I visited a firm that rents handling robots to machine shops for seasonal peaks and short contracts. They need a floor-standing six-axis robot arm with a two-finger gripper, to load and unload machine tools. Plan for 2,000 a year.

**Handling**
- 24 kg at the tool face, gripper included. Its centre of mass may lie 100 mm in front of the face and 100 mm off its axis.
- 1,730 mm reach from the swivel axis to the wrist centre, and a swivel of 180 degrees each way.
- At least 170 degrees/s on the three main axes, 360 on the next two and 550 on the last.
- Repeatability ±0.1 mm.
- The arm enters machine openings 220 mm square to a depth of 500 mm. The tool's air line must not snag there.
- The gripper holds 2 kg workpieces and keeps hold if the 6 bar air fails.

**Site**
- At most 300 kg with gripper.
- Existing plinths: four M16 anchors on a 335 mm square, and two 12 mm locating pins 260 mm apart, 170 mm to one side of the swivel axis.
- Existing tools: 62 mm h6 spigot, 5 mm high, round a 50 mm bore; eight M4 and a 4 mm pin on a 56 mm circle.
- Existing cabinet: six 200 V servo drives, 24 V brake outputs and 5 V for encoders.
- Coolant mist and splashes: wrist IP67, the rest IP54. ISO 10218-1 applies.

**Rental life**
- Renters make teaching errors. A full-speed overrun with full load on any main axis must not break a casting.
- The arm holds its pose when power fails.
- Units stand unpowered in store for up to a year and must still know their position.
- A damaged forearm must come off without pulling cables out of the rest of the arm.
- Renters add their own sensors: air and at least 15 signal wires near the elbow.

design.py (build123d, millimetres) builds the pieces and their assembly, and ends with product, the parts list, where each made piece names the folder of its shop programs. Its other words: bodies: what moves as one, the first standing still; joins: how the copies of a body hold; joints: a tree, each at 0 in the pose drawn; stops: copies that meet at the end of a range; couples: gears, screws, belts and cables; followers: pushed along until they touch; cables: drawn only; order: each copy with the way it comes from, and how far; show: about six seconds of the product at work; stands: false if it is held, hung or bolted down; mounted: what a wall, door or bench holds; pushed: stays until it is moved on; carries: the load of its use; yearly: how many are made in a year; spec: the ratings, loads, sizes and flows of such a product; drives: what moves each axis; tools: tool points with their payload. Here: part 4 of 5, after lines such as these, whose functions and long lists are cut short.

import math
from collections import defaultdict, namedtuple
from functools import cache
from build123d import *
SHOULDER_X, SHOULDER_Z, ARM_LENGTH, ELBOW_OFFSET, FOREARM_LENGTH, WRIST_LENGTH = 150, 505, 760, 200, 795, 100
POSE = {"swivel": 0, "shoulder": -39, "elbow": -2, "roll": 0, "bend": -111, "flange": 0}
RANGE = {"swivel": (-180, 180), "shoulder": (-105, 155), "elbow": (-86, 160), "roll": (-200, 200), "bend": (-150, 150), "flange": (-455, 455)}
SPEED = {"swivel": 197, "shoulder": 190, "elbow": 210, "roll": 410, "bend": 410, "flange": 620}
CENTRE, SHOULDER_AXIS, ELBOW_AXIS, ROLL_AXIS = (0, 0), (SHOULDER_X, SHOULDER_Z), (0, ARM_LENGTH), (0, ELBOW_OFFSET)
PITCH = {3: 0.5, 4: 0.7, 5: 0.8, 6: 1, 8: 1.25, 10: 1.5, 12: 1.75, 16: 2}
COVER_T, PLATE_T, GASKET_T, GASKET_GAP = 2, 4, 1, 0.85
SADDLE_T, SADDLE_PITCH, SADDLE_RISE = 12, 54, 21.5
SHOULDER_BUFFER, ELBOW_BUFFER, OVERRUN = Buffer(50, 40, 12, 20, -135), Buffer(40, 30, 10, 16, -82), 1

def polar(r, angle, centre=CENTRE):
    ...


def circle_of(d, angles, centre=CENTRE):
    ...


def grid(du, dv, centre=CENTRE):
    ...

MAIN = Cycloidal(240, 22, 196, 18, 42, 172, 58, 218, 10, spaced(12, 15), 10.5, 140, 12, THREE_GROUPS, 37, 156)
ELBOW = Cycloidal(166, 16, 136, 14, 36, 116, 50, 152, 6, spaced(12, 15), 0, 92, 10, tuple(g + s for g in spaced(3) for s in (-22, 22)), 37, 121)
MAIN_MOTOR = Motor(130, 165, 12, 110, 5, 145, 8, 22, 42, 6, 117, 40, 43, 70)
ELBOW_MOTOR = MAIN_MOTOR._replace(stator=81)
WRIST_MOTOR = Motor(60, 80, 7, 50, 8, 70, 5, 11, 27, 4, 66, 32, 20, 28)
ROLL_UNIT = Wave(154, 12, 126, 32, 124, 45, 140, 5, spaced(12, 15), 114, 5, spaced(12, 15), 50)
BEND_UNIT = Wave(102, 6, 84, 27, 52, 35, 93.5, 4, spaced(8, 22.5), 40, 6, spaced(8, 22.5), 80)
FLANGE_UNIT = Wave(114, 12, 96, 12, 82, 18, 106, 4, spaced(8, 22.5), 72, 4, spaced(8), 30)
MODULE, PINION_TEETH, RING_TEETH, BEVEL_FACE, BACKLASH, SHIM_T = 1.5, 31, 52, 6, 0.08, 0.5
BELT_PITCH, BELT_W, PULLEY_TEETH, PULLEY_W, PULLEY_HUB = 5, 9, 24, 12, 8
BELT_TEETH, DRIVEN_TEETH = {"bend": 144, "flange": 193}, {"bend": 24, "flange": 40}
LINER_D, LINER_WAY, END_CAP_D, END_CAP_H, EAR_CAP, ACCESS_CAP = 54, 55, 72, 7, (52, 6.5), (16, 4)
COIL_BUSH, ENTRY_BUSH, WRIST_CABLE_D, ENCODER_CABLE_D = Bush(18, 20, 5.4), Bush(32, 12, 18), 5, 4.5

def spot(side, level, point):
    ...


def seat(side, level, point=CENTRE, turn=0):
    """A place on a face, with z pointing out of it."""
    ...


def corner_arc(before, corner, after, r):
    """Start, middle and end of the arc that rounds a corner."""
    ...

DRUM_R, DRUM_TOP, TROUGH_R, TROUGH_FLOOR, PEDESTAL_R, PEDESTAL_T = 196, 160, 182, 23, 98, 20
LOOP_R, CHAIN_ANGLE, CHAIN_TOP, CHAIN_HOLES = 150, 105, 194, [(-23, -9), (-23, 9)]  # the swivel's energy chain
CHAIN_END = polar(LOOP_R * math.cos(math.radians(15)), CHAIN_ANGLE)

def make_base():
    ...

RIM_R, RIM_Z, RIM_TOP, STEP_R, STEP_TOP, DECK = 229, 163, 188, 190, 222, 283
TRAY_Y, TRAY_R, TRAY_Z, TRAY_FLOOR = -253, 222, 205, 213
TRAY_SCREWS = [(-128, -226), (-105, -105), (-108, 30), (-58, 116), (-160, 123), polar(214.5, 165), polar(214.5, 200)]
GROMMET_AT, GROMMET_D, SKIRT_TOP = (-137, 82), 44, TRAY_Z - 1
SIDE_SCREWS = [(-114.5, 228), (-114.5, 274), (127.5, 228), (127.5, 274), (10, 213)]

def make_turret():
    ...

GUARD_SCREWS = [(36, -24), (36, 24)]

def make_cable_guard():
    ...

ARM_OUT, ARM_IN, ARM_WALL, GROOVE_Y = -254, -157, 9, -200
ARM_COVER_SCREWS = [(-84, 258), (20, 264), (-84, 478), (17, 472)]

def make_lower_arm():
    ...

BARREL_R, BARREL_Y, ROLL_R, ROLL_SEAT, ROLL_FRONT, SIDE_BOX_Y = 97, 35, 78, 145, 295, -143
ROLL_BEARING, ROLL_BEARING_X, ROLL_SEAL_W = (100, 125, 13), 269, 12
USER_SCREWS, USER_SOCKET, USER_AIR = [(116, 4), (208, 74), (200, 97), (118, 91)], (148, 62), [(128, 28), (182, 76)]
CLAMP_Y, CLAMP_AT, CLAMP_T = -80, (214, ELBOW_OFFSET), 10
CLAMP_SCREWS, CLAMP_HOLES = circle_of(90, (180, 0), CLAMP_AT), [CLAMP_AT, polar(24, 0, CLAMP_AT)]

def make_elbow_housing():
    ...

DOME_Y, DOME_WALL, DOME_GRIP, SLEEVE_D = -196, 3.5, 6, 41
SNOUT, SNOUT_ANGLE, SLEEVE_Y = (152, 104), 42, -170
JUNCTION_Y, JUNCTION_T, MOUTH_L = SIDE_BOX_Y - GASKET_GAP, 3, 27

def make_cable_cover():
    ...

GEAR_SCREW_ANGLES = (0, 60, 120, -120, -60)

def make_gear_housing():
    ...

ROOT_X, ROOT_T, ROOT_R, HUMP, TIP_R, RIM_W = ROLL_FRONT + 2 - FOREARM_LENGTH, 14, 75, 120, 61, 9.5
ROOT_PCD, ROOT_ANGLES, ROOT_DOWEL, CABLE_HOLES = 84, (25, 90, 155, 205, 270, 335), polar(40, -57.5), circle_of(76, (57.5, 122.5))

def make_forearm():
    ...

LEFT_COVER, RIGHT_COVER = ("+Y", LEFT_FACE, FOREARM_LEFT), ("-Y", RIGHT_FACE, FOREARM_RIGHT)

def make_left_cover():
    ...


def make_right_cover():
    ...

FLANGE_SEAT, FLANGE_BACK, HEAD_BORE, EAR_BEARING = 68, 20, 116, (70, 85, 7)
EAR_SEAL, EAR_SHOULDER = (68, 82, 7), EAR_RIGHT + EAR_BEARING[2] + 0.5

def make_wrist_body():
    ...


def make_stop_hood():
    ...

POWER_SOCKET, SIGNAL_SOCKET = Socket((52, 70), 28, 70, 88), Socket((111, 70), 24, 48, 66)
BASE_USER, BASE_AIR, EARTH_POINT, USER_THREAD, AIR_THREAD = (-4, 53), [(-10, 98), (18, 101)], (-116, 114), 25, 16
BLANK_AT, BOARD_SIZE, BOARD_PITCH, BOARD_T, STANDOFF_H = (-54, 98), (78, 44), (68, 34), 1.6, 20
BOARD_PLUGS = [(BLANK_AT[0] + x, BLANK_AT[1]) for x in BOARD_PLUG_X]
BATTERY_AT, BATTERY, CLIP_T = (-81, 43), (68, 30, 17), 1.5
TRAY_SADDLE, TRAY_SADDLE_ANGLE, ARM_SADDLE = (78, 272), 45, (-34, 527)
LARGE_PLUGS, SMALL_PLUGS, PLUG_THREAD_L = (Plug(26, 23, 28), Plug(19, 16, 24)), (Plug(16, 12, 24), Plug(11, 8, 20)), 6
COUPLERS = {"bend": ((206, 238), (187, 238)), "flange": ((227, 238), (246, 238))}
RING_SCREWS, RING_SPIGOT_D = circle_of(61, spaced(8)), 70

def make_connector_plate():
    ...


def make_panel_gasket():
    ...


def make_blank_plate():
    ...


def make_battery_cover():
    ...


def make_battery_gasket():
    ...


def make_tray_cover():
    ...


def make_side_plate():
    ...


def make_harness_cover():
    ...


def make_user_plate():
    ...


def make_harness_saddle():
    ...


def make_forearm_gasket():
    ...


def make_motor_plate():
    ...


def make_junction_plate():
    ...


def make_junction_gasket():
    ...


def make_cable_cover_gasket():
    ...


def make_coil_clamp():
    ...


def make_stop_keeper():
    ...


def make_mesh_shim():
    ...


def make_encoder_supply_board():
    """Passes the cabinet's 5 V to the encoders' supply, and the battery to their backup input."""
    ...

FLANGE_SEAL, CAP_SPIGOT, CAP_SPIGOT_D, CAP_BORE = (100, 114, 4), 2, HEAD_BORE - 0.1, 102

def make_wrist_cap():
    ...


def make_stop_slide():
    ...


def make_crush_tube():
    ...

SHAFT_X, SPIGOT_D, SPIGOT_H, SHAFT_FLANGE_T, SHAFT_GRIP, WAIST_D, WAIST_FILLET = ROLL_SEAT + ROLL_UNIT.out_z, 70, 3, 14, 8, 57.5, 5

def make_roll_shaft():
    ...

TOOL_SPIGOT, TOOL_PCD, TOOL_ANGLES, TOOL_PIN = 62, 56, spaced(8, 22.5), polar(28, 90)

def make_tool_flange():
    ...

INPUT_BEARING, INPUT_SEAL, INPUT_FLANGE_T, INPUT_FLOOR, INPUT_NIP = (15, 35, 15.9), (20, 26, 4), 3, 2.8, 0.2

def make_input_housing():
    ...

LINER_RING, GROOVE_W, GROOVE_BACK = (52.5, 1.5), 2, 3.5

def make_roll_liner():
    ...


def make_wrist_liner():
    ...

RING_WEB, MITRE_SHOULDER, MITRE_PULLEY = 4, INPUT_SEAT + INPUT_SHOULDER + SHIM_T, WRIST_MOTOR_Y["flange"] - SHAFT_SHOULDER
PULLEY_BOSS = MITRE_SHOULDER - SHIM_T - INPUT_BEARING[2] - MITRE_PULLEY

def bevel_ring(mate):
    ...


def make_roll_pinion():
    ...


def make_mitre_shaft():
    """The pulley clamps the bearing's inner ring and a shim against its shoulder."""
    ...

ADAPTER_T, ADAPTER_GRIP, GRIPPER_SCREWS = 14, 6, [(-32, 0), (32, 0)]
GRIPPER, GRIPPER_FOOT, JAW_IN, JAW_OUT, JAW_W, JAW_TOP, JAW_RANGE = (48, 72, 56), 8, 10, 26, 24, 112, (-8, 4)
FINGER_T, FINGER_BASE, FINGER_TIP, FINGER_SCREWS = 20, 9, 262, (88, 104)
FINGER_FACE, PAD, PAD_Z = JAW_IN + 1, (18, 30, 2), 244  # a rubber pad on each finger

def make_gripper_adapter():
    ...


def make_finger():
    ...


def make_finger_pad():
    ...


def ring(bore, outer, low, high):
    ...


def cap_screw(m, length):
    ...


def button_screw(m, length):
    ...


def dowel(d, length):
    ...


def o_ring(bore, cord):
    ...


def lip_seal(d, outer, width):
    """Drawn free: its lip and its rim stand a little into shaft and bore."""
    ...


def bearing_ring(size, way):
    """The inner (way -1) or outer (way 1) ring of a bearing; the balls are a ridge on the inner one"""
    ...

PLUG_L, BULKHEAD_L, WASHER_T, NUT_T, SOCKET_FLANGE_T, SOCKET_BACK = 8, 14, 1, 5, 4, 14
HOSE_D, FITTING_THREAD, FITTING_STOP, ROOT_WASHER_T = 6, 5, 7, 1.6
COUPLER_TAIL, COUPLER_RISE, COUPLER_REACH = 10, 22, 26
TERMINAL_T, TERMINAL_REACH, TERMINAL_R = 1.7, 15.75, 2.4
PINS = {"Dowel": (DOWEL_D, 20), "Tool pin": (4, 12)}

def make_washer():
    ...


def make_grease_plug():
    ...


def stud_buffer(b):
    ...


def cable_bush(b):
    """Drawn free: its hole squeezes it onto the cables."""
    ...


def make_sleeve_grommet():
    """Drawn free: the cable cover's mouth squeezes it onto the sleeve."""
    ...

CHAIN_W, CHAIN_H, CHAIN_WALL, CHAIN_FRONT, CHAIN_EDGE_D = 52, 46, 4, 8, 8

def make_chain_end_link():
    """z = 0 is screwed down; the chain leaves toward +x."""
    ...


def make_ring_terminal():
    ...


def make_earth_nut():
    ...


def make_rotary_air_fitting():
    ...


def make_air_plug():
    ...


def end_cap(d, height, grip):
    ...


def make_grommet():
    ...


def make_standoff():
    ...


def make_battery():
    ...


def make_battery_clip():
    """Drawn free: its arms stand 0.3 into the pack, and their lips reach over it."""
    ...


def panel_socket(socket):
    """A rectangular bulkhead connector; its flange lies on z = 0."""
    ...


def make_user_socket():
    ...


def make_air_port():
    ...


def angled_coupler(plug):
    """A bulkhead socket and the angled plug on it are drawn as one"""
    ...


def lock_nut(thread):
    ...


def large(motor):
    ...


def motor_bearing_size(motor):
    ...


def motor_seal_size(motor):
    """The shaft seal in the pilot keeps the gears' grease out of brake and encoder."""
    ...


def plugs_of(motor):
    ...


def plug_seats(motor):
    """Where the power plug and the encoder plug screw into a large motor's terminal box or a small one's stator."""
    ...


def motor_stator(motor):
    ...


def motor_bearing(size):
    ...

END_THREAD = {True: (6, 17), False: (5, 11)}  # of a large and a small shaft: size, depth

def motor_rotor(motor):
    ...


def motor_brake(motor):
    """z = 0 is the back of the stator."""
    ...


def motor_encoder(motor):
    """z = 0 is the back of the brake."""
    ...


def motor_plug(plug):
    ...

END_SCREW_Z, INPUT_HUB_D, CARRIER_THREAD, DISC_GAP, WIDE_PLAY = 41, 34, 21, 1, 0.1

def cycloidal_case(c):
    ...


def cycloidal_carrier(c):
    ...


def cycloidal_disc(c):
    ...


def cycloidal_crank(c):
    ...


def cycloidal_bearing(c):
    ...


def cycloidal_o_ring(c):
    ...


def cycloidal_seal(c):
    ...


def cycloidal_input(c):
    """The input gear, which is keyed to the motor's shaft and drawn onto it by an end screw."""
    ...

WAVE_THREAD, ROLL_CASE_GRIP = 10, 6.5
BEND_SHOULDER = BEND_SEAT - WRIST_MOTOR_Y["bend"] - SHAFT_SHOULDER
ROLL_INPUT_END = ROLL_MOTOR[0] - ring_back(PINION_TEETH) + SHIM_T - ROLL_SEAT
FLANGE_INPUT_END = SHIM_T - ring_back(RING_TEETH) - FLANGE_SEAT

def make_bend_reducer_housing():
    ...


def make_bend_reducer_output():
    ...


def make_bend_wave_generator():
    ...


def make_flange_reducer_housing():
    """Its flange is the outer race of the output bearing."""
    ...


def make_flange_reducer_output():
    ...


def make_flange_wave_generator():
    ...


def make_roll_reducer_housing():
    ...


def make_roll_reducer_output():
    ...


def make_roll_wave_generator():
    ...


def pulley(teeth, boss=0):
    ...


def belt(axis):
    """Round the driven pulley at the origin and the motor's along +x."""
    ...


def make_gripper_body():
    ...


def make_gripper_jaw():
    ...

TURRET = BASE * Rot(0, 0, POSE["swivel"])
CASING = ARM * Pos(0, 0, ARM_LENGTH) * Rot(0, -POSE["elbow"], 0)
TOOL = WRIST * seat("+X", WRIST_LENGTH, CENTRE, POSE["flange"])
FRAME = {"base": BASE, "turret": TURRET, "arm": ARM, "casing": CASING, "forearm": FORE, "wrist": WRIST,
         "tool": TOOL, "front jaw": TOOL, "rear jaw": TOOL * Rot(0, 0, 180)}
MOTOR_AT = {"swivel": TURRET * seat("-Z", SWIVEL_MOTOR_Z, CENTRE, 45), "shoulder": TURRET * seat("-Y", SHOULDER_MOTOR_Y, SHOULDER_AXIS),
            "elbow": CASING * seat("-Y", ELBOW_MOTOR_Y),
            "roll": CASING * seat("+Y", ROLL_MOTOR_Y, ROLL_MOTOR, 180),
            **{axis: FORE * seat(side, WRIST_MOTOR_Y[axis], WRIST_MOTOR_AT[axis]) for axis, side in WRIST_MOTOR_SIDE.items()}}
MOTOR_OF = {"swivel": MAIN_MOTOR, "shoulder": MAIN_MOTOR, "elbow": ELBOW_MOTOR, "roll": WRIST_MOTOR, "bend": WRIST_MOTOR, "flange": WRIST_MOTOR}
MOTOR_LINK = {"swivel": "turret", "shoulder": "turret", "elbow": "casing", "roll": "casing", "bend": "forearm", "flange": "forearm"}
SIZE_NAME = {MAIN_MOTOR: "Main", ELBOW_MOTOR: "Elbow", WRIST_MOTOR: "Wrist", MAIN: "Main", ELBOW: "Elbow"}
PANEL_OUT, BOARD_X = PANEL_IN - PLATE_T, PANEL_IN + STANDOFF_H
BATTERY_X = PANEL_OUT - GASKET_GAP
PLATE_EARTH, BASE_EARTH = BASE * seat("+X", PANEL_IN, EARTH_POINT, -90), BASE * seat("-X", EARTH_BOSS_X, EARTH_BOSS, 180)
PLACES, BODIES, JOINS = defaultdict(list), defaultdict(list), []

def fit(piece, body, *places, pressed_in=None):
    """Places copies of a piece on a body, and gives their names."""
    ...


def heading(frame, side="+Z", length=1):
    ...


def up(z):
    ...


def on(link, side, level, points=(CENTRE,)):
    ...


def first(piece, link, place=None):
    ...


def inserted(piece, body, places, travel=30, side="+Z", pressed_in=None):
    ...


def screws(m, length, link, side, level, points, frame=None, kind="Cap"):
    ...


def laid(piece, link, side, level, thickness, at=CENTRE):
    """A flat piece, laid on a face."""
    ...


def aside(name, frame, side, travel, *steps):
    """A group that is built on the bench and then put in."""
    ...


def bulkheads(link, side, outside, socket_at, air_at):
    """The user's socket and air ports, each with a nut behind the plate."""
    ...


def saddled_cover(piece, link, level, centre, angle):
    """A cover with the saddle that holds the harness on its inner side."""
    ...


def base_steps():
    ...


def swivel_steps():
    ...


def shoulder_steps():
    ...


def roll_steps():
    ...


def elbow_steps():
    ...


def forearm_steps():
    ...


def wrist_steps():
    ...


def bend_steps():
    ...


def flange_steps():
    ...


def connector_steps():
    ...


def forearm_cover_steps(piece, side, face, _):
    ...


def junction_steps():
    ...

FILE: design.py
def cover_steps():
    guard_at = TURRET * seat("+Z", DECK + COVER_T, GROMMET_AT)
    return [*aside("tray cover", TURRET, "+Z", 20,
                   laid("Tray cover", "turret", "+Z", DECK, COVER_T),
                   inserted("Grommet", "turret", on("turret", "+Z", DECK, [GROMMET_AT])),
                   inserted("Cable guard", "turret", [guard_at]),
                   screws(5, 10, "turret", "-Z", -COVER_T, GUARD_SCREWS, guard_at, "Button")),
            screws(5, 10, "turret", "+Z", DECK + COVER_T, TRAY_SCREWS),
            *saddled_cover("Side plate", "turret", TRAY_Y, TRAY_SADDLE, TRAY_SADDLE_ANGLE),
            screws(5, 10, "turret", "-Y", TRAY_Y - COVER_T, SIDE_SCREWS),
            *saddled_cover("Harness cover", "arm", ARM_OUT, ARM_SADDLE, 90),
            screws(6, 12, "arm", "-Y", ARM_OUT - COVER_T, ARM_COVER_SCREWS),
            *junction_steps(),
            *aside("user plate", CASING, "+Y", 30,
                   laid("User plate", "casing", "+Y", BARREL_Y, PLATE_T),
                   *bulkheads("casing", "+Y", BARREL_Y + PLATE_T, USER_SOCKET, USER_AIR),
                   # The spare port's collet grips the plug
                   inserted("Air plug", "casing", on("casing", "+Y", BARREL_Y + PLATE_T + BULKHEAD_L, USER_AIR[:1]), pressed_in="Air port-3")),
            screws(4, 10, "casing", "+Y", BARREL_Y + PLATE_T, USER_SCREWS),
            *forearm_cover_steps("Left cover", *LEFT_COVER), *forearm_cover_steps("Right cover", *RIGHT_COVER)]


def finger_steps(jaw):
    return [*aside(f"{jaw}'s finger", FRAME[jaw], "+Y", 30,
                   first("Finger", jaw, FRAME[jaw] * seat("+X", -FINGER_T / 2)),
                   inserted("Finger pad", jaw, on(jaw, "-Y", FINGER_FACE, [(0, PAD_Z)]))),
            screws(5, 16, jaw, "+Y", JAW_OUT + FINGER_BASE, [(0, z) for z in FINGER_SCREWS])]


def gripper_steps():
    return [inserted("Gripper adapter", "tool", [TOOL]),
            screws(4, 12, "tool", "+Z", ADAPTER_GRIP, circle_of(TOOL_PCD, TOOL_ANGLES)),
            *aside("gripper", TOOL, "+Z", 40,
                   {"put": fit("Gripper body", "tool", TOOL) + [copy for jaw in JAWS for copy in fit("Gripper jaw", jaw, FRAME[jaw])]},
                   inserted("Rotary air fitting", "tool", on("tool", "-Z", ADAPTER_T))),
            screws(6, 16, "tool", "+Z", ADAPTER_T + GRIPPER_FOOT, GRIPPER_SCREWS),
            *[step for jaw in JAWS for step in finger_steps(jaw)]]


JAWS, DOWEL_SUNK, GASKET_SUNK = ("front jaw", "rear jaw"), 10.5, (GASKET_T - GASKET_GAP) / 2
# Screws are class 12.9 and go in with thread locker; the faces and through holes of grease rooms get liquid gasket, and the seats of
# the earth terminals are bare of paint. The harness is laid link by link with its plugs on, before each is closed, and its slit
# bushes and grommets are closed round it. These have no steps
ORDER = [*base_steps(), *swivel_steps(), *shoulder_steps(), *elbow_steps(), *roll_steps(), *forearm_steps(), *wrist_steps(), *bend_steps(), *flange_steps(),
         *connector_steps(), *cover_steps(), *gripper_steps()]

# ---------------------------------------------------------------- harness
Corner = namedtuple("Corner", "link at r")
BEND_RATIO = 3.15


def via(link, *points, r=0):
    return [Corner(link, (FRAME[link] * Pos(*p)).position, r) for p in points]


def lane(trunk, across, above):
    """The corners of a cable that keeps its place in a bundle."""
    ways = [(b.at - a.at).normalized() for a, b in zip(trunk, trunk[1:])]
    side = Vector(0, 0, 1).cross(ways[0]).normalized()
    beside, corners = side * across + ways[0].cross(side) * above, []
    for corner, before, after in zip(trunk, ways[:1] + ways, ways + ways[-1:]):
        shift = beside - before * (beside.dot(before + after) / before.dot(before + after))
        corners.append(corner._replace(at=corner.at + shift))
        beside = shift - after * shift.dot(after)
    return corners


def cable(name, d, finish, corners):
    """A cable that runs straight between its corners and rounds each of them."""
    ways = [(b.at - a.at).normalized() for a, b in zip(corners, corners[1:])]
    through = [(corners[0].link, corners[0].at, ways[0])]
    for before, corner, after, way_in, way_out in zip(corners, corners[1:], corners[2:], ways, ways[1:]):
        start, _, end = corner_arc(before.at, corner.at, after.at, max(corner.r, BEND_RATIO * d))
        through += [(before.link, start, way_in), (corner.link, end, way_out)]
    through.append((corners[-1].link, corners[-1].at, ways[-1]))
    return {"name": name, "d": d, "finish": finish, "through": [[link, [round(v, 2) for v in at], [round(v, 4) for v in way]] for link, at, way in through]}


LOOP_RISE, COIL_R, COIL_X, COIL_PITCH, COIL_TURNS = 29, 50, CLAMP_AT[0], 10.6, 3
LOOP_LOW, LOOP_HIGH = TROUGH_FLOOR + LOOP_RISE, CHAIN_TOP - LOOP_RISE
SLEEVE_LOW_Y, SLEEVE_ARM_Y, SLEEVE_Z, SLEEVE_R = TRAY_Y + SADDLE_RISE, ARM_OUT + SADDLE_RISE, TRAY_FLOOR + 22, 133
# A rotary energy chain carries the fifteen lines from the trough's floor up to the turret, and lets the turret make its full turn: its bend
# rolls 90 degrees each way. It is drawn by its two end links and the four edges of its side bands
# The harness is tied to the end links and to each saddle; the ties are left out
CHAIN_BEND = polar(142, -15)
CHAIN_WAY = (via("base", *[(*polar(LOOP_R, a), LOOP_LOW) for a in (90, 60, 30)], r=90) + via("base", (*CHAIN_BEND, LOOP_LOW), r=42)
             + via("turret", (*CHAIN_BEND, LOOP_HIGH), r=42) + via("turret", *[(*polar(LOOP_R, a), LOOP_HIGH) for a in (30, 60, 90)], r=90))
CHAIN_MOUTH = polar(CHAIN_FRONT, CHAIN_ANGLE - 90, CHAIN_END)
CHAIN = via("base", (*CHAIN_MOUTH, LOOP_LOW)) + CHAIN_WAY + via("turret", (*CHAIN_MOUTH, LOOP_HIGH))
SWIVEL_LOOP = (via("base", (-228, 78, 60), (-135, 78, LOOP_LOW)) + via("base", (*polar(LOOP_R, 120), LOOP_LOW), r=90) + CHAIN_WAY
               + via("turret", (*polar(LOOP_R, 120), LOOP_HIGH), r=90))
TRAY_WAY = via("turret", (-153, 56, LOOP_HIGH), (-160, -34, SLEEVE_Z + 5), (-156, -88, SLEEVE_Z))
SLEEVE_WAY = (via("turret", (-99, -211, SLEEVE_Z), (90, SLEEVE_LOW_Y - 4, SLEEVE_Z), (123, SLEEVE_LOW_Y + 2, 370), r=SLEEVE_R)
              + via("arm", (40, -264, -14), r=SLEEVE_R)
              + via("arm", *[(ARM_SADDLE[0], SLEEVE_ARM_Y, z) for z in (225, 575)], r=SLEEVE_R)
              + via("casing", (-34, -238, -6), spot("Y", SLEEVE_Y, polar(-45, SNOUT_ANGLE, SNOUT)), r=SLEEVE_R))
SLEEVE = via("turret", (-141, -120, SLEEVE_Z)) + SLEEVE_WAY + via("casing", spot("Y", SLEEVE_Y, polar(MOUTH_L + 8, SNOUT_ANGLE, SNOUT)))
TRUNK = SWIVEL_LOOP + TRAY_WAY + SLEEVE_WAY + via("casing", spot("Y", SLEEVE_Y, polar(90, SNOUT_ANGLE, SNOUT)))
# Three loose turns round the roll shaft take up the forearm's roll, between radii of 42 and 61. Bushes grip both of their ends.
COIL = [(COIL_X + COIL_PITCH * k / 8 - FOREARM_LENGTH, *polar(COIL_R, 135 - 45 * k)) for k in range(8 * COIL_TURNS)]
ROLL_COIL = via("casing", *[(x + FOREARM_LENGTH, y, z + ELBOW_OFFSET) for x, y, z in COIL[:12]], r=40) + via("forearm", *COIL[12:-1], r=40) + via("forearm", COIL[-1])


def from_panel(y, z):
    return via("base", (PANEL_OUT + SOCKET_BACK, y, z), (PANEL_OUT + 34, y, z))


def earth_lead(name, z, terminal, *between):
    """From the power socket's earth pin to a ring terminal."""
    ends = [Corner("base", (terminal * Pos(TERMINAL_REACH + out, 0, TERMINAL_R)).position, 0) for out in (16, 0)]
    return cable(name, 3.5, "green rubber", from_panel(POWER_SOCKET.at[0], z) + via("base", *between) + ends)


def down_the_neck(x):
    return via("casing", (x, -40, 162), (x - 10, -32, 114))


def motor_cables(axis, k):
    """The power cable (k = 0) or the encoder cable (k = 1) of an axis, from the connector plate to the motor's plug; a wrist cable is in two lengths."""
    m, n, pair = MOTOR_OF[axis], list(MOTOR_OF).index(axis), 2 * k - 1
    socket, link, name = (POWER_SOCKET, SIGNAL_SOCKET)[k], MOTOR_LINK[axis], f"{axis} {'encoder' if k else 'motor and brake'} cable"
    d = ENCODER_CABLE_D if k else {MAIN_MOTOR: 8, ELBOW_MOTOR: 7, WRIST_MOTOR: WRIST_CABLE_D}[m]
    plug_at, lengths = MOTOR_AT[axis] * plug_seats(m)[k] * up(plugs_of(m)[k].length), []
    way = from_panel(socket.at[0] + 10 * (n % 2) - 5, socket.at[1] + 14 * (n // 2 - 1)) + lane(SWIVEL_LOOP if link == "turret" else TRUNK, *LANES[axis][k])
    if link == "turret":
        x, y = GROMMET_AT[0] + (4.5 if axis == "swivel" else -4.5), GROMMET_AT[1] - 4.5 * pair
        way += via(link, (x, y, LOOP_HIGH + 12), (x, y, DECK + (29 if axis == "swivel" else 39)))
    if axis == "swivel" and k:
        way += via(link, (-64, 76, DECK + 29))
    if axis == "shoulder":
        way += via(link, (-40, 94 - 8 * k, DECK + 39), (56, 92 - 8 * k, DECK + 30), (76 + 9 * k, 28 - 10 * k, DECK + 56))
    if axis == "elbow":
        round_motor = [(150, 80), (102, 50), (68, 43), *circle_of(164.2, (58, 80, 101, 122)), (-70, 44)]
        way += down_the_neck(212 + 8 * k) + via(link, *[spot("Y", 12 - 10 * k, p) for p in round_motor])
    if link == "forearm":
        (x, z), hole_x, lift = COUPLERS[axis][k], CLAMP_HOLES[n % 2][0], pair * COIL_BUSH.pitch / 2
        outside = JUNCTION_Y - JUNCTION_T
        way += via("casing", *[(x, outside - COUPLER_RISE, z - COUPLER_REACH - back) for back in (16, 0)])
        lengths.append(cable(name, d, "black rubber", way))
        way = via("casing", *[(x, outside + COUPLER_TAIL + out, z) for out in (0, 14)], *[(hole_x, CLAMP_Y + out, CLAMP_AT[1] + lift) for out in (-28, 15)])
        name, (y, z) = name + " in the forearm", CABLE_HOLES[n % 2]
        way += lane(ROLL_COIL, 2.7 if axis == "bend" else -2.7, 2.7 * pair)
        if axis == "bend":
            way += via(link, (COIL[-1][0], *polar(COIL_R + lift, 135)), (COIL[-1][0] + 1, *polar(COIL_R - 3 + lift, 98)))
        way += via(link, (COIL[-1][0] + 2, y, z + lift), (ROOT_X + 26, y, z + lift))
    if axis == "bend":
        way += via(link, (-456, 30 + 3 * pair, 50), (-438, 57 + 3 * pair, 39), (-363, 57 + 3 * pair, 39))
    lead = {"swivel": 40 + 4 * k, "shoulder": 26 + 12 * k, "elbow": 24 + 14 * k, "roll": 58, "bend": 17, "flange": 17}[axis]
    return lengths + [cable(name, d, "black rubber", way + [Corner(link, at.position, 0) for at in (plug_at * up(lead), plug_at)])]


LANES = {"swivel": ((-12, -17), (4, -17)), "shoulder": ((-3.5, -17), (12, -17)), "elbow": ((4, -8), (-3, -8)), "roll": ((-12, 0), (12, 0)),
         "bend": ((-10, 8), (4, 8)), "flange": ((-4, 8), (10, 8))}
BOARD_TOP, USER_Y = BOARD_X + BOARD_T, BARREL_Y + PLATE_T
# The battery's leads part at a plug that comes out through the window with the pack
BATTERY_WAY = via("base", (BATTERY_X + CLIP_T + BATTERY[2], *BATTERY_AT), (-268, *BATTERY_AT), (-268, *BOARD_PLUGS[0]), (BOARD_TOP, *BOARD_PLUGS[0]))
CABLES = [
    *[length for axis in MOTOR_OF for k in (0, 1) for length in motor_cables(axis, k)],
    *[cable(f"edge {k} of the energy chain", CHAIN_EDGE_D, "black plastic", lane(CHAIN, *corner))
      for k, corner in enumerate(grid(CHAIN_W - CHAIN_EDGE_D, CHAIN_H - CHAIN_EDGE_D, (0, CHAIN_H / 2 - LOOP_RISE)), 1)],
    cable("user cable, 17 cores", 7, "grey rubber", from_panel(*BASE_USER) + lane(TRUNK, -4, 0) + down_the_neck(228)
          + via("casing", spot("Y", -25, USER_SOCKET), spot("Y", USER_Y - BULKHEAD_L, USER_SOCKET))),
    cable("air line", HOSE_D, "#2450d0 plastic", from_panel(*BASE_AIR[0]) + lane(TRUNK, 4, 0) + down_the_neck(236)
          + via("casing", spot("Y", -25, USER_AIR[1]), spot("Y", USER_Y - BULKHEAD_L, USER_AIR[1]))),
    cable("user air line", HOSE_D, "#2450d0 plastic", from_panel(*BASE_AIR[1]) + lane(TRUNK, 11, -7) + down_the_neck(204)
          + via("casing", spot("Y", -40, USER_AIR[0]), spot("Y", USER_Y - BULKHEAD_L, USER_AIR[0]))),
    cable("harness sleeve", SLEEVE_D, "light grey fabric", SLEEVE),
    cable("gripper air hose", HOSE_D, "#2450d0 plastic", via("casing", spot("Y", USER_Y + BULKHEAD_L, USER_AIR[1]),
                                                             spot("Y", 84, USER_AIR[1]), (120, 48, 120), (32, 30, 148), (32, *ROLL_AXIS))
          + via("forearm", (ROOT_X + 30, 0, 0), (ROOT_X + 90, 0, 22), (-240, 0, 22),
                (-90, 0, 0)) + via("wrist", (0, 0, 0), r=24) + via("tool", (0, 0, ADAPTER_T - FITTING_STOP))),
    cable("battery plus", 1.6, "red plastic", lane(BATTERY_WAY, 0, 1.25)),
    cable("battery minus", 1.6, "black plastic", lane(BATTERY_WAY, 0, -1.25)),
    cable("encoder supply lead", 4, "black rubber", via("base", (BOARD_TOP, *BOARD_PLUGS[1]), (-262, *BOARD_PLUGS[1]), (-262, 10, 116), (-266, 85, 112),
                                                        (-280, SIGNAL_SOCKET.at[0], 91), (PANEL_OUT + SOCKET_BACK, SIGNAL_SOCKET.at[0], 91))),
    earth_lead("earth lead of the plate", 99, PLATE_EARTH, (-274, 15, 117), (-274, -100, 112), (-274, EARTH_POINT[0], 82)),
    earth_lead("earth lead of the base", 41, BASE_EARTH, (-255, 45, 26), (-255, -10, 26)),
]


if __name__ == "__main__":
    assembly = Compound(children=[
        *[place * make_base() for place in PLACES["Base"]],  # Base
        *[place * make_turret() for place in PLACES["Turret"]],  # Turret
        *[place * make_lower_arm() for place in PLACES["Lower arm"]],  # Lower arm
        *[place * make_elbow_housing() for place in PLACES["Elbow housing"]],  # Elbow housing
        *[place * make_cable_cover() for place in PLACES["Cable cover"]],  # Cable cover
        *[place * make_gear_housing() for place in PLACES["Gear housing"]],  # Gear housing
        *[place * make_forearm() for place in PLACES["Forearm"]],  # Forearm
        *[place * make_wrist_body() for place in PLACES["Wrist body"]],  # Wrist body
        *[place * make_stop_hood() for place in PLACES["Stop hood"]],  # Stop hood
        *[place * make_cable_guard() for place in PLACES["Cable guard"]],  # Cable guard
        *[place * make_left_cover() for place in PLACES["Left cover"]],  # Left cover
        *[place * make_right_cover() for place in PLACES["Right cover"]],  # Right cover
        *[place * make_connector_plate() for place in PLACES["Connector plate"]],  # Connector plate
        *[place * make_blank_plate() for place in PLACES["Blank plate"]],  # Blank plate
        *[place * make_battery_cover() for place in PLACES["Battery cover"]],  # Battery cover
        *[place * make_tray_cover() for place in PLACES["Tray cover"]],  # Tray cover
        *[place * make_side_plate() for place in PLACES["Side plate"]],  # Side plate
        *[place * make_harness_cover() for place in PLACES["Harness cover"]],  # Harness cover
        *[place * make_user_plate() for place in PLACES["User plate"]],  # User plate
        *[place * make_junction_plate() for place in PLACES["Junction plate"]],  # Junction plate
        *[place * make_motor_plate() for place in PLACES["Motor plate"]],  # Motor plate
        *[place * make_wrist_cap() for place in PLACES["Wrist cap"]],  # Wrist cap
        *[place * make_harness_saddle() for place in PLACES["Harness saddle"]],  # Harness saddle
        *[place * make_gripper_adapter() for place in PLACES["Gripper adapter"]],  # Gripper adapter
        *[place * make_finger() for place in PLACES["Finger"]],  # Finger
        *[place * make_finger_pad() for place in PLACES["Finger pad"]],  # Finger pad
        *[place * make_roll_shaft() for place in PLACES["Roll shaft"]],  # Roll shaft
        *[place * make_tool_flange() for place in PLACES["Tool flange"]],  # Tool flange
        *[place * make_input_housing() for place in PLACES["Input housing"]],  # Input housing
        *[place * make_mesh_shim() for place in PLACES["Mesh shim"]],  # Mesh shim
        *[place * make_stop_slide() for place in PLACES["Stop slide"]],  # Stop slide
        *[place * make_crush_tube() for place in PLACES["Crush tube"]],  # Crush tube
        *[place * make_stop_keeper() for place in PLACES["Stop keeper"]],  # Stop keeper
        *[place * make_coil_clamp() for place in PLACES["Coil clamp"]],  # Coil clamp
        *[place * make_roll_liner() for place in PLACES["Roll liner"]],  # Roll liner
        *[place * make_wrist_liner() for place in PLACES["Wrist liner"]],  # Wrist liner
        *[place * make_panel_gasket() for place in PLACES["Panel gasket"]],  # Panel gasket
        *[place * make_battery_gasket() for place in PLACES["Battery gasket"]],  # Battery gasket
        *[place * make_forearm_gasket() for place in PLACES["Forearm gasket"]],  # Forearm gasket
        *[place * make_junction_gasket() for place in PLACES["Junction gasket"]],  # Junction gasket
        *[place * make_cable_cover_gasket() for place in PLACES["Cable cover gasket"]],  # Cable cover gasket
        *[place * make_encoder_supply_board() for place in PLACES["Encoder supply board"]],  # Encoder supply board
        *[place * motor_stator(MAIN_MOTOR) for place in PLACES["Main motor stator"]],  # Main motor stator
        *[place * motor_rotor(MAIN_MOTOR) for place in PLACES["Main motor rotor"]],  # Main motor rotor
        *[place * motor_bearing(motor_bearing_size(MAIN_MOTOR)) for place in PLACES["Main motor bearing"]],  # Main motor bearing
        *[place * lip_seal(*motor_seal_size(MAIN_MOTOR)) for place in PLACES["Main motor seal"]],  # Main motor seal
        *[place * motor_brake(MAIN_MOTOR) for place in PLACES["Main motor brake"]],  # Main motor brake
        *[place * motor_encoder(MAIN_MOTOR) for place in PLACES["Main motor encoder"]],  # Main motor encoder
        *[place * motor_stator(ELBOW_MOTOR) for place in PLACES["Elbow motor stator"]],  # Elbow motor stator
        *[place * motor_rotor(ELBOW_MOTOR) for place in PLACES["Elbow motor rotor"]],  # Elbow motor rotor
        *[place * motor_bearing(motor_bearing_size(ELBOW_MOTOR)) for place in PLACES["Elbow motor bearing"]],  # Elbow motor bearing
        *[place * lip_seal(*motor_seal_size(ELBOW_MOTOR)) for place in PLACES["Elbow motor seal"]],  # Elbow motor seal
        *[place * motor_brake(ELBOW_MOTOR) for place in PLACES["Elbow motor brake"]],  # Elbow motor brake
        *[place * motor_encoder(ELBOW_MOTOR) for place in PLACES["Elbow motor encoder"]],  # Elbow motor encoder
        *[place * motor_stator(WRIST_MOTOR) for place in PLACES["Wrist motor stator"]],  # Wrist motor stator
        *[place * motor_rotor(WRIST_MOTOR) for place in PLACES["Wrist motor rotor"]],  # Wrist motor rotor
        *[place * motor_bearing(motor_bearing_size(WRIST_MOTOR)) for place in PLACES["Wrist motor bearing"]],  # Wrist motor bearing
        *[place * lip_seal(*motor_seal_size(WRIST_MOTOR)) for place in PLACES["Wrist motor seal"]],  # Wrist motor seal
        *[place * motor_brake(WRIST_MOTOR) for place in PLACES["Wrist motor brake"]],  # Wrist motor brake
        *[place * motor_encoder(WRIST_MOTOR) for place in PLACES["Wrist motor encoder"]],  # Wrist motor encoder
        *[place * cycloidal_case(MAIN) for place in PLACES["Main reducer case"]],  # Main reducer case
        *[place * cycloidal_carrier(MAIN) for place in PLACES["Main reducer carrier"]],  # Main reducer carrier
        *[place * cycloidal_disc(MAIN) for place in PLACES["Main reducer disc"]],  # Main reducer disc
        *[place * cycloidal_crank(MAIN) for place in PLACES["Main reducer crank"]],  # Main reducer crank
        *[place * cycloidal_bearing(MAIN) for place in PLACES["Main reducer bearing"]],  # Main reducer bearing
        *[place * cycloidal_seal(MAIN) for place in PLACES["Main reducer seal"]],  # Main reducer seal
        *[place * cycloidal_o_ring(MAIN) for place in PLACES["Main reducer O-ring"]],  # Main reducer O-ring
        *[place * cycloidal_input(MAIN) for place in PLACES["Main reducer input gear"]],  # Main reducer input gear
        *[place * cycloidal_case(ELBOW) for place in PLACES["Elbow reducer case"]],  # Elbow reducer case
        *[place * cycloidal_carrier(ELBOW) for place in PLACES["Elbow reducer carrier"]],  # Elbow reducer carrier
        *[place * cycloidal_disc(ELBOW) for place in PLACES["Elbow reducer disc"]],  # Elbow reducer disc
        *[place * cycloidal_crank(ELBOW) for place in PLACES["Elbow reducer crank"]],  # Elbow reducer crank
        *[place * cycloidal_bearing(ELBOW) for place in PLACES["Elbow reducer bearing"]],  # Elbow reducer bearing
        *[place * cycloidal_seal(ELBOW) for place in PLACES["Elbow reducer seal"]],  # Elbow reducer seal
        *[place * cycloidal_o_ring(ELBOW) for place in PLACES["Elbow reducer O-ring"]],  # Elbow reducer O-ring
        *[place * cycloidal_input(ELBOW) for place in PLACES["Elbow reducer input gear"]],  # Elbow reducer input gear
        *[place * make_roll_reducer_housing() for place in PLACES["Roll reducer housing"]],  # Roll reducer housing
        *[place * make_roll_reducer_output() for place in PLACES["Roll reducer output"]],  # Roll reducer output
        *[place * make_roll_wave_generator() for place in PLACES["Roll wave generator"]],  # Roll wave generator
        *[place * make_bend_reducer_housing() for place in PLACES["Bend reducer housing"]],  # Bend reducer housing
        *[place * make_bend_reducer_output() for place in PLACES["Bend reducer output"]],  # Bend reducer output
        *[place * make_bend_wave_generator() for place in PLACES["Bend wave generator"]],  # Bend wave generator
        *[place * make_flange_reducer_housing() for place in PLACES["Flange reducer housing"]],  # Flange reducer housing
        *[place * make_flange_reducer_output() for place in PLACES["Flange reducer output"]],  # Flange reducer output
        *[place * make_flange_wave_generator() for place in PLACES["Flange wave generator"]],  # Flange wave generator
        *[place * make_roll_pinion() for place in PLACES["Roll pinion"]],  # Roll pinion
        *[place * bevel_ring(PINION_TEETH) for place in PLACES["Roll bevel ring"]],  # Roll bevel ring
        *[place * make_mitre_shaft() for place in PLACES["Mitre shaft"]],  # Mitre shaft
        *[place * bevel_ring(RING_TEETH) for place in PLACES["Mitre ring"]],  # Mitre ring
        *[place * ring(15.1, 21, 0, SHIM_T) for place in PLACES["Mitre shim"]],  # Mitre shim
        *[place * bearing_ring(ROLL_BEARING, -1) for place in PLACES["Roll bearing inner ring"]],  # Roll bearing inner ring
        *[place * bearing_ring(ROLL_BEARING, 1) for place in PLACES["Roll bearing outer ring"]],  # Roll bearing outer ring
        *[place * bearing_ring(EAR_BEARING, -1) for place in PLACES["Ear bearing inner ring"]],  # Ear bearing inner ring
        *[place * bearing_ring(EAR_BEARING, 1) for place in PLACES["Ear bearing outer ring"]],  # Ear bearing outer ring
        *[place * bearing_ring(INPUT_BEARING, -1) for place in PLACES["Input bearing inner ring"]],  # Input bearing inner ring
        *[place * bearing_ring(INPUT_BEARING, 1) for place in PLACES["Input bearing outer ring"]],  # Input bearing outer ring
        *[place * lip_seal(*ROLL_BEARING[:2], ROLL_SEAL_W) for place in PLACES["Roll seal"]],  # Roll seal
        *[place * lip_seal(*FLANGE_SEAL) for place in PLACES["Flange seal"]],  # Flange seal
        *[place * lip_seal(*INPUT_SEAL) for place in PLACES["Input seal"]],  # Input seal
        *[place * lip_seal(*EAR_SEAL) for place in PLACES["Ear seal"]],  # Ear seal

        *[place * end_cap(END_CAP_D, END_CAP_H, 0.3) for place in PLACES["End cap"]],  # End cap
        *[place * end_cap(*EAR_CAP, 0.3) for place in PLACES["Ear cap"]],  # Ear cap
        *[place * end_cap(*ACCESS_CAP, 0.3) for place in PLACES["Access cap"]],  # Access cap
        *[place * end_cap(END_CAP_D, END_CAP_H, 0.08) for place in PLACES["Window cap"]],  # Window cap
        *[place * o_ring(*LINER_RING) for place in PLACES["Liner O-ring"]],  # Liner O-ring
        *[place * pulley(PULLEY_TEETH) for place in PLACES["Pulley"]],  # Pulley
        *[place * pulley(DRIVEN_TEETH["flange"], PULLEY_BOSS) for place in PLACES["Large pulley"]],  # Large pulley
        *[place * belt("bend") for place in PLACES["Bend belt"]],  # Bend belt
        *[place * belt("flange") for place in PLACES["Flange belt"]],  # Flange belt
        *[place * make_washer() for place in PLACES["Washer"]],  # Washer
        *[place * ring(8.4, 16, 0, ROOT_WASHER_T) for place in PLACES["Root washer"]],  # Root washer
        *[place * make_grease_plug() for place in PLACES["Grease plug"]],  # Grease plug
        *[place * stud_buffer(SHOULDER_BUFFER) for place in PLACES["Shoulder buffer"]],  # Shoulder buffer
        *[place * stud_buffer(ELBOW_BUFFER) for place in PLACES["Elbow buffer"]],  # Elbow buffer
        *[place * make_grommet() for place in PLACES["Grommet"]],  # Grommet
        *[place * make_sleeve_grommet() for place in PLACES["Sleeve grommet"]],  # Sleeve grommet
        *[place * cable_bush(COIL_BUSH) for place in PLACES["Coil bush"]],  # Coil bush
        *[place * cable_bush(ENTRY_BUSH) for place in PLACES["Entry bush"]],  # Entry bush
        *[place * make_chain_end_link() for place in PLACES["Chain end link"]],  # Chain end link
        *[place * motor_plug(LARGE_PLUGS[0]) for place in PLACES["Large motor plug"]],  # Large motor plug
        *[place * motor_plug(LARGE_PLUGS[1]) for place in PLACES["Large encoder plug"]],  # Large encoder plug
        *[place * motor_plug(SMALL_PLUGS[0]) for place in PLACES["Small motor plug"]],  # Small motor plug
        *[place * motor_plug(SMALL_PLUGS[1]) for place in PLACES["Small encoder plug"]],  # Small encoder plug
        *[place * angled_coupler(SMALL_PLUGS[0]) for place in PLACES["Motor coupler"]],  # Motor coupler
        *[place * angled_coupler(SMALL_PLUGS[1]) for place in PLACES["Encoder coupler"]],  # Encoder coupler
        *[place * lock_nut(SMALL_PLUGS[0].thread) for place in PLACES["Motor coupler nut"]],  # Motor coupler nut
        *[place * lock_nut(SMALL_PLUGS[1].thread) for place in PLACES["Encoder coupler nut"]],  # Encoder coupler nut
        *[place * panel_socket(POWER_SOCKET) for place in PLACES["Power socket"]],  # Power socket
        *[place * panel_socket(SIGNAL_SOCKET) for place in PLACES["Signal socket"]],  # Signal socket
        *[place * make_user_socket() for place in PLACES["User socket"]],  # User socket
        *[place * make_air_port() for place in PLACES["Air port"]],  # Air port
        *[place * make_air_plug() for place in PLACES["Air plug"]],  # Air plug
        *[place * make_rotary_air_fitting() for place in PLACES["Rotary air fitting"]],  # Rotary air fitting
        *[place * make_ring_terminal() for place in PLACES["Ring terminal"]],  # Ring terminal
        *[place * make_earth_nut() for place in PLACES["Earth nut"]],  # Earth nut
        *[place * lock_nut(USER_THREAD) for place in PLACES["Socket nut"]],  # Socket nut
        *[place * lock_nut(AIR_THREAD) for place in PLACES["Air port nut"]],  # Air port nut
        *[place * make_standoff() for place in PLACES["Standoff"]],  # Standoff
        *[place * make_battery() for place in PLACES["Battery"]],  # Battery
        *[place * make_battery_clip() for place in PLACES["Battery clip"]],  # Battery clip
        *[place * make_gripper_body() for place in PLACES["Gripper body"]],  # Gripper body
        *[place * make_gripper_jaw() for place in PLACES["Gripper jaw"]],  # Gripper jaw
        *[place * dowel(*PINS["Dowel"]) for place in PLACES["Dowel"]],  # Dowel
        *[place * dowel(*PINS["Tool pin"]) for place in PLACES["Tool pin"]],  # Tool pin
        *[place * button_screw(3, 8) for place in PLACES["Button screw M3x8"]],  # Button screw M3x8
        *[place * button_screw(5, 10) for place in PLACES["Button screw M5x10"]],  # Button screw M5x10
        *[place * button_screw(5, 12) for place in PLACES["Button screw M5x12"]],  # Button screw M5x12
        *[place * cap_screw(3, 12) for place in PLACES["Cap screw M3x12"]],  # Cap screw M3x12
        *[place * cap_screw(4, 8) for place in PLACES["Cap screw M4x8"]],  # Cap screw M4x8
        *[place * cap_screw(4, 10) for place in PLACES["Cap screw M4x10"]],  # Cap screw M4x10
        *[place * cap_screw(4, 12) for place in PLACES["Cap screw M4x12"]],  # Cap screw M4x12
        *[place * cap_screw(4, 20) for place in PLACES["Cap screw M4x20"]],  # Cap screw M4x20
        *[place * cap_screw(5, 10) for place in PLACES["Cap screw M5x10"]],  # Cap screw M5x10
        *[place * cap_screw(5, 12) for place in PLACES["Cap screw M5x12"]],  # Cap screw M5x12
        *[place * cap_screw(5, 16) for place in PLACES["Cap screw M5x16"]],  # Cap screw M5x16
        *[place * cap_screw(5, 20) for place in PLACES["Cap screw M5x20"]],  # Cap screw M5x20
        *[place * cap_screw(6, 12) for place in PLACES["Cap screw M6x12"]],  # Cap screw M6x12
        *[place * cap_screw(6, 16) for place in PLACES["Cap screw M6x16"]],  # Cap screw M6x16
        *[place * cap_screw(6, 20) for place in PLACES["Cap screw M6x20"]],  # Cap screw M6x20
        *[place * cap_screw(6, 30) for place in PLACES["Cap screw M6x30"]],  # Cap screw M6x30
        *[place * cap_screw(6, 50) for place in PLACES["Cap screw M6x50"]],  # Cap screw M6x50
        *[place * cap_screw(6, 70) for place in PLACES["Cap screw M6x70"]],  # Cap screw M6x70
        *[place * cap_screw(8, 25) for place in PLACES["Cap screw M8x25"]],  # Cap screw M8x25
        *[place * cap_screw(10, 25) for place in PLACES["Cap screw M10x25"]],  # Cap screw M10x25
        *[place * cap_screw(10, 40) for place in PLACES["Cap screw M10x40"]],  # Cap screw M10x40
        *[place * cap_screw(12, 40) for place in PLACES["Cap screw M12x40"]],  # Cap screw M12x40
    ])


# ---------------------------------------------------------------- what is made and what is bought
IRON, CAST_ALUMINIUM, DIE_CAST, ALUMINIUM, ACETAL, NITRILE = "ductile iron", "aluminium A356", "aluminium A380", "aluminium 6061-T6", "acetal (POM)", "rubber NBR"
SHAFT_STEEL, SHEET_STEEL, PLATE_STEEL = "alloy steel 42CrMo4", "steel DC01", "mild steel S235"
BLUE, MOTOR_BLACK = "#2450d0 paint", "#17181a paint"
MADE = {
    (IRON, BLUE): ("Base", "Turret", "Lower arm"),
    (CAST_ALUMINIUM, BLUE): ("Elbow housing", "Cable cover", "Gear housing", "Forearm", "Wrist body", "Stop hood", "Cable guard"),
    (DIE_CAST, BLUE): ("Left cover", "Right cover"),
    (SHEET_STEEL, BLUE): ("Connector plate", "Blank plate", "Battery cover", "Tray cover", "Side plate", "Harness cover", "User plate", "Junction plate"),
    (SHEET_STEEL, "steel"): ("Mesh shim",),
    (PLATE_STEEL, "zinc steel"): ("Motor plate", "Crush tube"),
    (PLATE_STEEL, BLUE): ("Stop keeper",),
    (ALUMINIUM, BLUE): ("Wrist cap", "Harness saddle"),
    (ALUMINIUM, "aluminium"): ("Gripper adapter", "Finger", "Input housing", "Coil clamp"),
    (ALUMINIUM, "black anodised aluminium"): ("Roll liner", "Wrist liner"),
    (SHAFT_STEEL, "steel"): ("Roll shaft",),
    (SHAFT_STEEL, "blackened steel"): ("Tool flange", "Stop slide"),
    (NITRILE, "black rubber"): ("Panel gasket", "Battery gasket", "Forearm gasket", "Junction gasket", "Cable cover gasket", "Finger pad"),
    ("FR4", "green plastic"): ("Encoder supply board",),
}


def thread(d, place, depth, male=False, pitch=None):
    """A thread that runs down from a place."""
    return {"male": male, "d": d, "pitch": pitch or PITCH[d], "from": list(place.position), "to": list((place * up(-depth)).position)}


def threads(d, side, level, points, depth):
    return [thread(d, seat(side, level, p), depth) for p in points]


def bought(name, grams, material="steel", finish=None, threads=()):
    return {"bought": name, "material": material, "finish": finish or material, "grams": grams, **({"threads": list(threads)} if threads else {})}


def rubber(name, grams):
    return bought(name, grams, NITRILE, "black rubber")


def motor_pieces(m, name, stator, rotor, ball_bearing, brake, encoder):
    size, (end_m, end_depth) = SIZE_NAME[m] + " motor", END_THREAD[large(m)]
    sockets = [thread(plug.thread, up(m.stator if large(m) else 0) * at, PLUG_THREAD_L + 1, pitch=1) for at, plug in zip(plug_seats(m), plugs_of(m))]
    return {f"{size} stator": bought(name, stator, finish=MOTOR_BLACK, threads=() if large(m) else sockets),
            f"{size} rotor": bought(name, rotor, threads=[thread(end_m, up(m.shaft_l), end_depth)]),
            f"{size} bearing": bought(name, ball_bearing), f"{size} seal": rubber(name, 3),
            f"{size} brake": bought(name, brake, finish=MOTOR_BLACK, threads=sockets if large(m) else ()),
            f"{size} encoder": bought(name, encoder, "aluminium", MOTOR_BLACK)}


def cycloidal_pieces(c, name, case, carrier, lobed_disc, crank, main_bearing, seal, gear):
    size = SIZE_NAME[c] + " reducer"
    return {f"{size} case": bought(name, case, finish=BLUE),
            f"{size} carrier": bought(name, carrier, threads=threads(c.out_m, "+Z", c.out_z, circle_of(c.out_pcd, c.out_angles), CARRIER_THREAD)),
            f"{size} disc": bought(name, lobed_disc), f"{size} crank": bought(name, crank), f"{size} bearing": bought(name, main_bearing),
            f"{size} seal": rubber(name, seal), f"{size} O-ring": rubber(name, 2), f"{size} input gear": bought(name, gear)}


def wave_pieces(axis, w, name, housing, output, generator, housing_threads, input_threads):
    return {f"{axis} reducer housing": bought(name, housing, finish=BLUE if housing_threads else None, threads=housing_threads),
            f"{axis} reducer output": bought(name, output, threads=threads(w.out_m, "+Z", w.out_z, circle_of(w.out_pcd, w.out_angles), WAVE_THREAD)),
            f"{axis} wave generator": bought(name, generator, threads=input_threads)}


def pulley_thread(shoulder):
    m, depth = END_THREAD[False]
    return threads(m, "-Z", shoulder + 0.5 - PULLEY_HUB, [CENTRE], depth)


def ring_threads(end):
    return threads(3, "-Z", end + SPIGOT_H, RING_SCREWS, WAVE_THREAD)


def bearing_pieces(piece, name, grams):
    return {f"{piece} inner ring": bought(name, 0.45 * grams), f"{piece} outer ring": bought(name, 0.55 * grams)}


def stud(d, length, pitch=None):
    return [thread(d, up(0), length, True, pitch)]


def circular_plug(name, grams, plug, length=PLUG_THREAD_L):
    return bought(name, grams, "aluminium", MOTOR_BLACK, stud(plug.thread, length, 1))


GRIPPER_NAME = "pneumatic parallel gripper with roller guides, for fingers to 200 mm: closed by springs with 300 N, opened by an air cylinder 40 bore at 6 bar, 12 mm a jaw"
ROLL_GEARS = f"spiral bevel gear set m{MODULE}, {PINION_TEETH} and {RING_TEETH} teeth, case hardened and ground"
MITRE_GEARS = f"spiral bevel gear set m{MODULE}, {RING_TEETH} and {RING_TEETH} teeth, case hardened and ground"
BOUGHT = {
    **motor_pieces(MAIN_MOTOR, "AC servo motor 130 frame, 200 V 3 kW, 9.8 N m, with shaft seal, 24 V brake and absolute encoder", 5600, 2300, 130, 1700, 300),
    **motor_pieces(ELBOW_MOTOR, "AC servo motor 130 frame, 200 V 1.3 kW, 5.4 N m, with shaft seal, 24 V brake and absolute encoder", 3800, 1500, 130, 1700, 300),
    **motor_pieces(WRIST_MOTOR, "AC servo motor 60 frame, 200 V 400 W, 1.27 N m, with shaft seal, 24 V brake and absolute encoder", 800, 300, 20, 400, 60),
    **cycloidal_pieces(MAIN, "cycloidal reducer 156:1, 1600 N m, with main bearings", 4660, 6930, 1930, 320, 450, 40, 340),
    **cycloidal_pieces(ELBOW, "cycloidal reducer 121:1, 490 N m, with main bearings", 2230, 2180, 670, 140, 200, 20, 240),
    **wave_pieces("Roll", ROLL_UNIT, "hollow strain wave reducer size 40, 50:1, 137 N m, 402 peak, with crossed roller bearing", 2300, 1400, 1200,
                  threads(5, "-Z", -ROLL_UNIT.flange_t, circle_of(ROLL_UNIT.case_pcd, GEAR_SCREW_ANGLES), ROLL_UNIT.flange_t), ring_threads(ROLL_INPUT_END)),
    **wave_pieces("Bend", BEND_UNIT, "strain wave reducer size 25, 80:1, 63 N m, 137 peak, with crossed roller bearing", 780, 380, 250, (), pulley_thread(BEND_SHOULDER)),
    **wave_pieces("Flange", FLANGE_UNIT, "hollow strain wave reducer size 32, 30:1, 54 N m, 100 peak, with crossed roller bearing",
                  720, 370, 290, (), ring_threads(FLANGE_INPUT_END)),
    "Roll pinion": bought(ROLL_GEARS, 90), "Roll bevel ring": bought(ROLL_GEARS, 125),
    "Mitre shaft": bought(MITRE_GEARS, 245, threads=pulley_thread(MITRE_PULLEY)), "Mitre ring": bought(MITRE_GEARS, 135),
    "Mitre shim": bought("shim ring DIN 988 15 x 21, picked from 0.3 to 0.8", 0.7),
    **bearing_pieces("Roll bearing", "sealed deep groove ball bearing 61820-2RS, 100 x 125 x 13", 310),
    **bearing_pieces("Ear bearing", "sealed deep groove ball bearing 61714-2RS, 70 x 85 x 7", 75),
    **bearing_pieces("Input bearing", "sealed double row angular contact ball bearing 3202-2RS, 15 x 35 x 15.9", 70),
    "Roll seal": rubber("rotary shaft seal 100 x 125 x 12, type A, nbr", 60),
    "Flange seal": rubber("rotary shaft seal 100 x 114 x 4, nbr", 12),
    "Input seal": rubber("rotary shaft seal 20 x 26 x 4, nbr", 2),
    "Ear seal": rubber("rotary shaft seal 68 x 82 x 7, type AS, nbr", 18),
    "End cap": rubber("sealing end cap 72 x 7, nbr", 25),
    "Ear cap": rubber("sealing end cap 52 x 6.5, nbr", 13),
    "Access cap": rubber("sealing end cap 16 x 4, nbr", 2),
    "Window cap": bought("cup core plug 72 x 7", 65, finish=BLUE),
    "Liner O-ring": {"bought": "ORING {}x{}".format(*LINER_RING)},
    "Pulley": bought("timing pulley HTD 5M, 24 teeth, 9 mm belt, bore 11 with keyway", 28, "aluminium"),
    "Large pulley": bought("timing pulley HTD 5M, 40 teeth, 9 mm belt, with hub, bore 11 with keyway", 90, "aluminium"),
    **{f"{axis.title()} belt": rubber(f"timing belt HTD 5M, 9 wide, endless, {teeth * BELT_PITCH} long, {teeth} teeth", teeth // 6)
       for axis, teeth in BELT_TEETH.items()},
    "Washer": bought("large washer ISO 7093 M5", 1.2),
    "Root washer": bought("hardened washer ISO 7089 M8, 300 HV", 1.8),
    "Grease plug": bought("screw plug M8 with sealing collar", 5, finish="zinc steel", threads=stud(8, PLUG_L)),
    **{piece: bought(f"polyurethane stop buffer {b.d} x {b.length}, 92 Shore A, on a steel plate with an M{b.m} stud", grams, "rubber", "black rubber", stud(b.m, b.stud))
       for piece, b, grams in (("Shoulder buffer", SHOULDER_BUFFER, 145), ("Elbow buffer", ELBOW_BUFFER, 75))},
    "Grommet": rubber(f"rubber grommet for a {GROMMET_D} hole in 2 mm sheet", 7),
    "Sleeve grommet": rubber(f"slit rubber U grommet for a {SLEEVE_D} sleeve", 20),
    "Coil bush": rubber("slit rubber cable grommet for an 18 hole, two cables", 6),
    "Entry bush": rubber("slit rubber cable grommet for a 32 hole, two cables", 12),
    "Chain end link": bought("end link of a rotary energy chain, 36 x 38 inside, 0.7 m long", 40, "PA6", "black plastic"),
    "Large motor plug": circular_plug("M23 servo power plug, 5 poles and leading earth, 630 V 28 A", 50, LARGE_PLUGS[0]),
    "Large encoder plug": circular_plug("M16 signal plug IEC 61076-2-106, 6 poles, 60 V 5 A", 25, LARGE_PLUGS[1]),
    "Small motor plug": circular_plug("M12 power plug IEC 61076-2-111, M-coded, 5 poles and leading earth, 630 V 8 A", 16, SMALL_PLUGS[0]),
    "Small encoder plug": circular_plug("M8 signal plug IEC 61076-2-104, 6 poles, 30 V 1.5 A", 6, SMALL_PLUGS[1]),
    "Motor coupler": circular_plug("M12 bulkhead connector with angled plug, M-coded, 5 poles and leading earth, 630 V 8 A", 30, SMALL_PLUGS[0], COUPLER_TAIL),
    "Encoder coupler": circular_plug("M8 bulkhead connector with angled plug, 6 poles, 30 V 1.5 A", 13, SMALL_PLUGS[1], COUPLER_TAIL),
    **{f"{kind} coupler nut": bought(f"lock nut M{plug.thread}x1", 4, threads=[thread(plug.thread, up(NUT_T), NUT_T, pitch=1)])
       for kind, plug in zip(("Motor", "Encoder"), SMALL_PLUGS)},
    # The power socket has 30 contacts and earth, the signal socket 24; fewer are drawn
    "Power socket": bought("modular rectangular bulkhead connector for motors and brakes, 250 V, 6 contacts of 40 A, 24 of 10 A and earth", 160, "aluminium"),
    "Signal socket": bought("keyed rectangular bulkhead connector for encoders, 50 V 5 A", 100, "aluminium"),
    "User socket": bought("circular bulkhead connector with cap, 17 poles, 50 V 3 A", 55, "aluminium", MOTOR_BLACK, stud(USER_THREAD, BULKHEAD_L, 1.5)),
    "Air port": bought("bulkhead air fitting M16 with push-in ends", 55, "brass", "steel", stud(AIR_THREAD, BULKHEAD_L, 1.5)),
    "Air plug": bought("blanking plug for a 6 mm push-in fitting", 1, ACETAL, "black plastic"),
    "Rotary air fitting": bought("rotary push-in pneumatic fitting M6, 6 mm tube, 10 bar", 20, "brass", "steel", stud(6, FITTING_THREAD)),
    "Ring terminal": bought("bare ring terminal 4 mm2, M5", 1.5, "copper, tinned", "tin"),
    "Earth nut": {"bought": "ISO7040 M5"},
    "Socket nut": bought("lock nut M25x1.5", 11, threads=[thread(USER_THREAD, up(NUT_T), NUT_T, pitch=1.5)]),
    "Air port nut": bought("lock nut M16x1.5", 7, threads=[thread(AIR_THREAD, up(NUT_T), NUT_T, pitch=1.5)]),
    "Standoff": bought("hexagon standoff M3 x 20, tapped through", 3, "brass", threads=[thread(3, up(STANDOFF_H), STANDOFF_H)]),
    "Battery": bought("primary lithium battery pack 3.6 V 5 Ah with fuse, lead and plug", 50, "ABS", "black plastic"),
    "Battery clip": {**bought("self-adhesive battery clip 30 x 17", 5, "PA6", "white plastic"), "flexible": True},
    "Gripper body": bought(GRIPPER_NAME, 520, "aluminium", threads=threads(6, "-Z", ADAPTER_T, [CENTRE], 8)),
    "Gripper jaw": bought(GRIPPER_NAME, 170, finish="blackened steel", threads=threads(5, "+Y", JAW_OUT, [(0, z) for z in FINGER_SCREWS], 10)),
    **{piece: {"bought": "ISO2338 {}x{}".format(*size)} for piece, size in PINS.items()},
    **{piece: {"bought": piece.replace("Cap screw", "ISO4762").replace("Button screw", "ISO7380")} for piece in PLACES if " screw M" in piece},
}


# ---------------------------------------------------------------- motion
def hinge(name, link, moves, frame, side="+Z", **more):
    return {"name": name, "type": "hinge", "on": link, "moves": moves, "at": list(frame.position), "axis": heading(frame, side), **more}


def robot_axis(name, link, moves, frame, side):
    return hinge(name, link, moves, frame, side, range=[end - POSE[name] for end in RANGE[name]])


def couple(follows, drive, ratio, follower, driver, **more):
    return {"follows": follows, "drive": drive, "ratio": ratio, "between": [follower, driver], **more}


def drive(axis, number, rated, peak, **more):
    name = SIZE_NAME[MOTOR_OF[axis]]
    return {"joint": axis, "by": [f"{name} motor stator-{number}", f"{name} motor rotor-{number}"],
            "rated": rated, "peak": peak, "speed": SPEED[axis], "brake": True, **more}


def reach(seconds, *angles):
    return {"move": {axis: angle - POSE[axis] for axis, angle in zip(POSE, angles)}, "seconds": seconds}


def grip(opening):
    return {"move": {jaw: opening for jaw in JAWS}, "seconds": 0.3}


product = {
    "name": "Six-axis hollow-wrist industrial robot, 24 kg",
    "yearly": 2000,
    "pieces": {**{piece: {"folder": piece.lower().replace(" ", "_"), "material": material, "finish": finish}
                  for (material, finish), pieces in MADE.items() for piece in pieces}, **BOUGHT},
    "bodies": dict(BODIES),
    "joins": [*JOINS, ["Battery clip-1", "Battery cover-1", "glue"], ["Battery-1", "Battery clip-1", "clamp"],
              *[[f"Crush tube-{k}", "Stop slide-1", "glue"] for k in (1, 2)], *[[f"Finger pad-{k}", f"Finger-{k}", "glue"] for k in (1, 2)]],
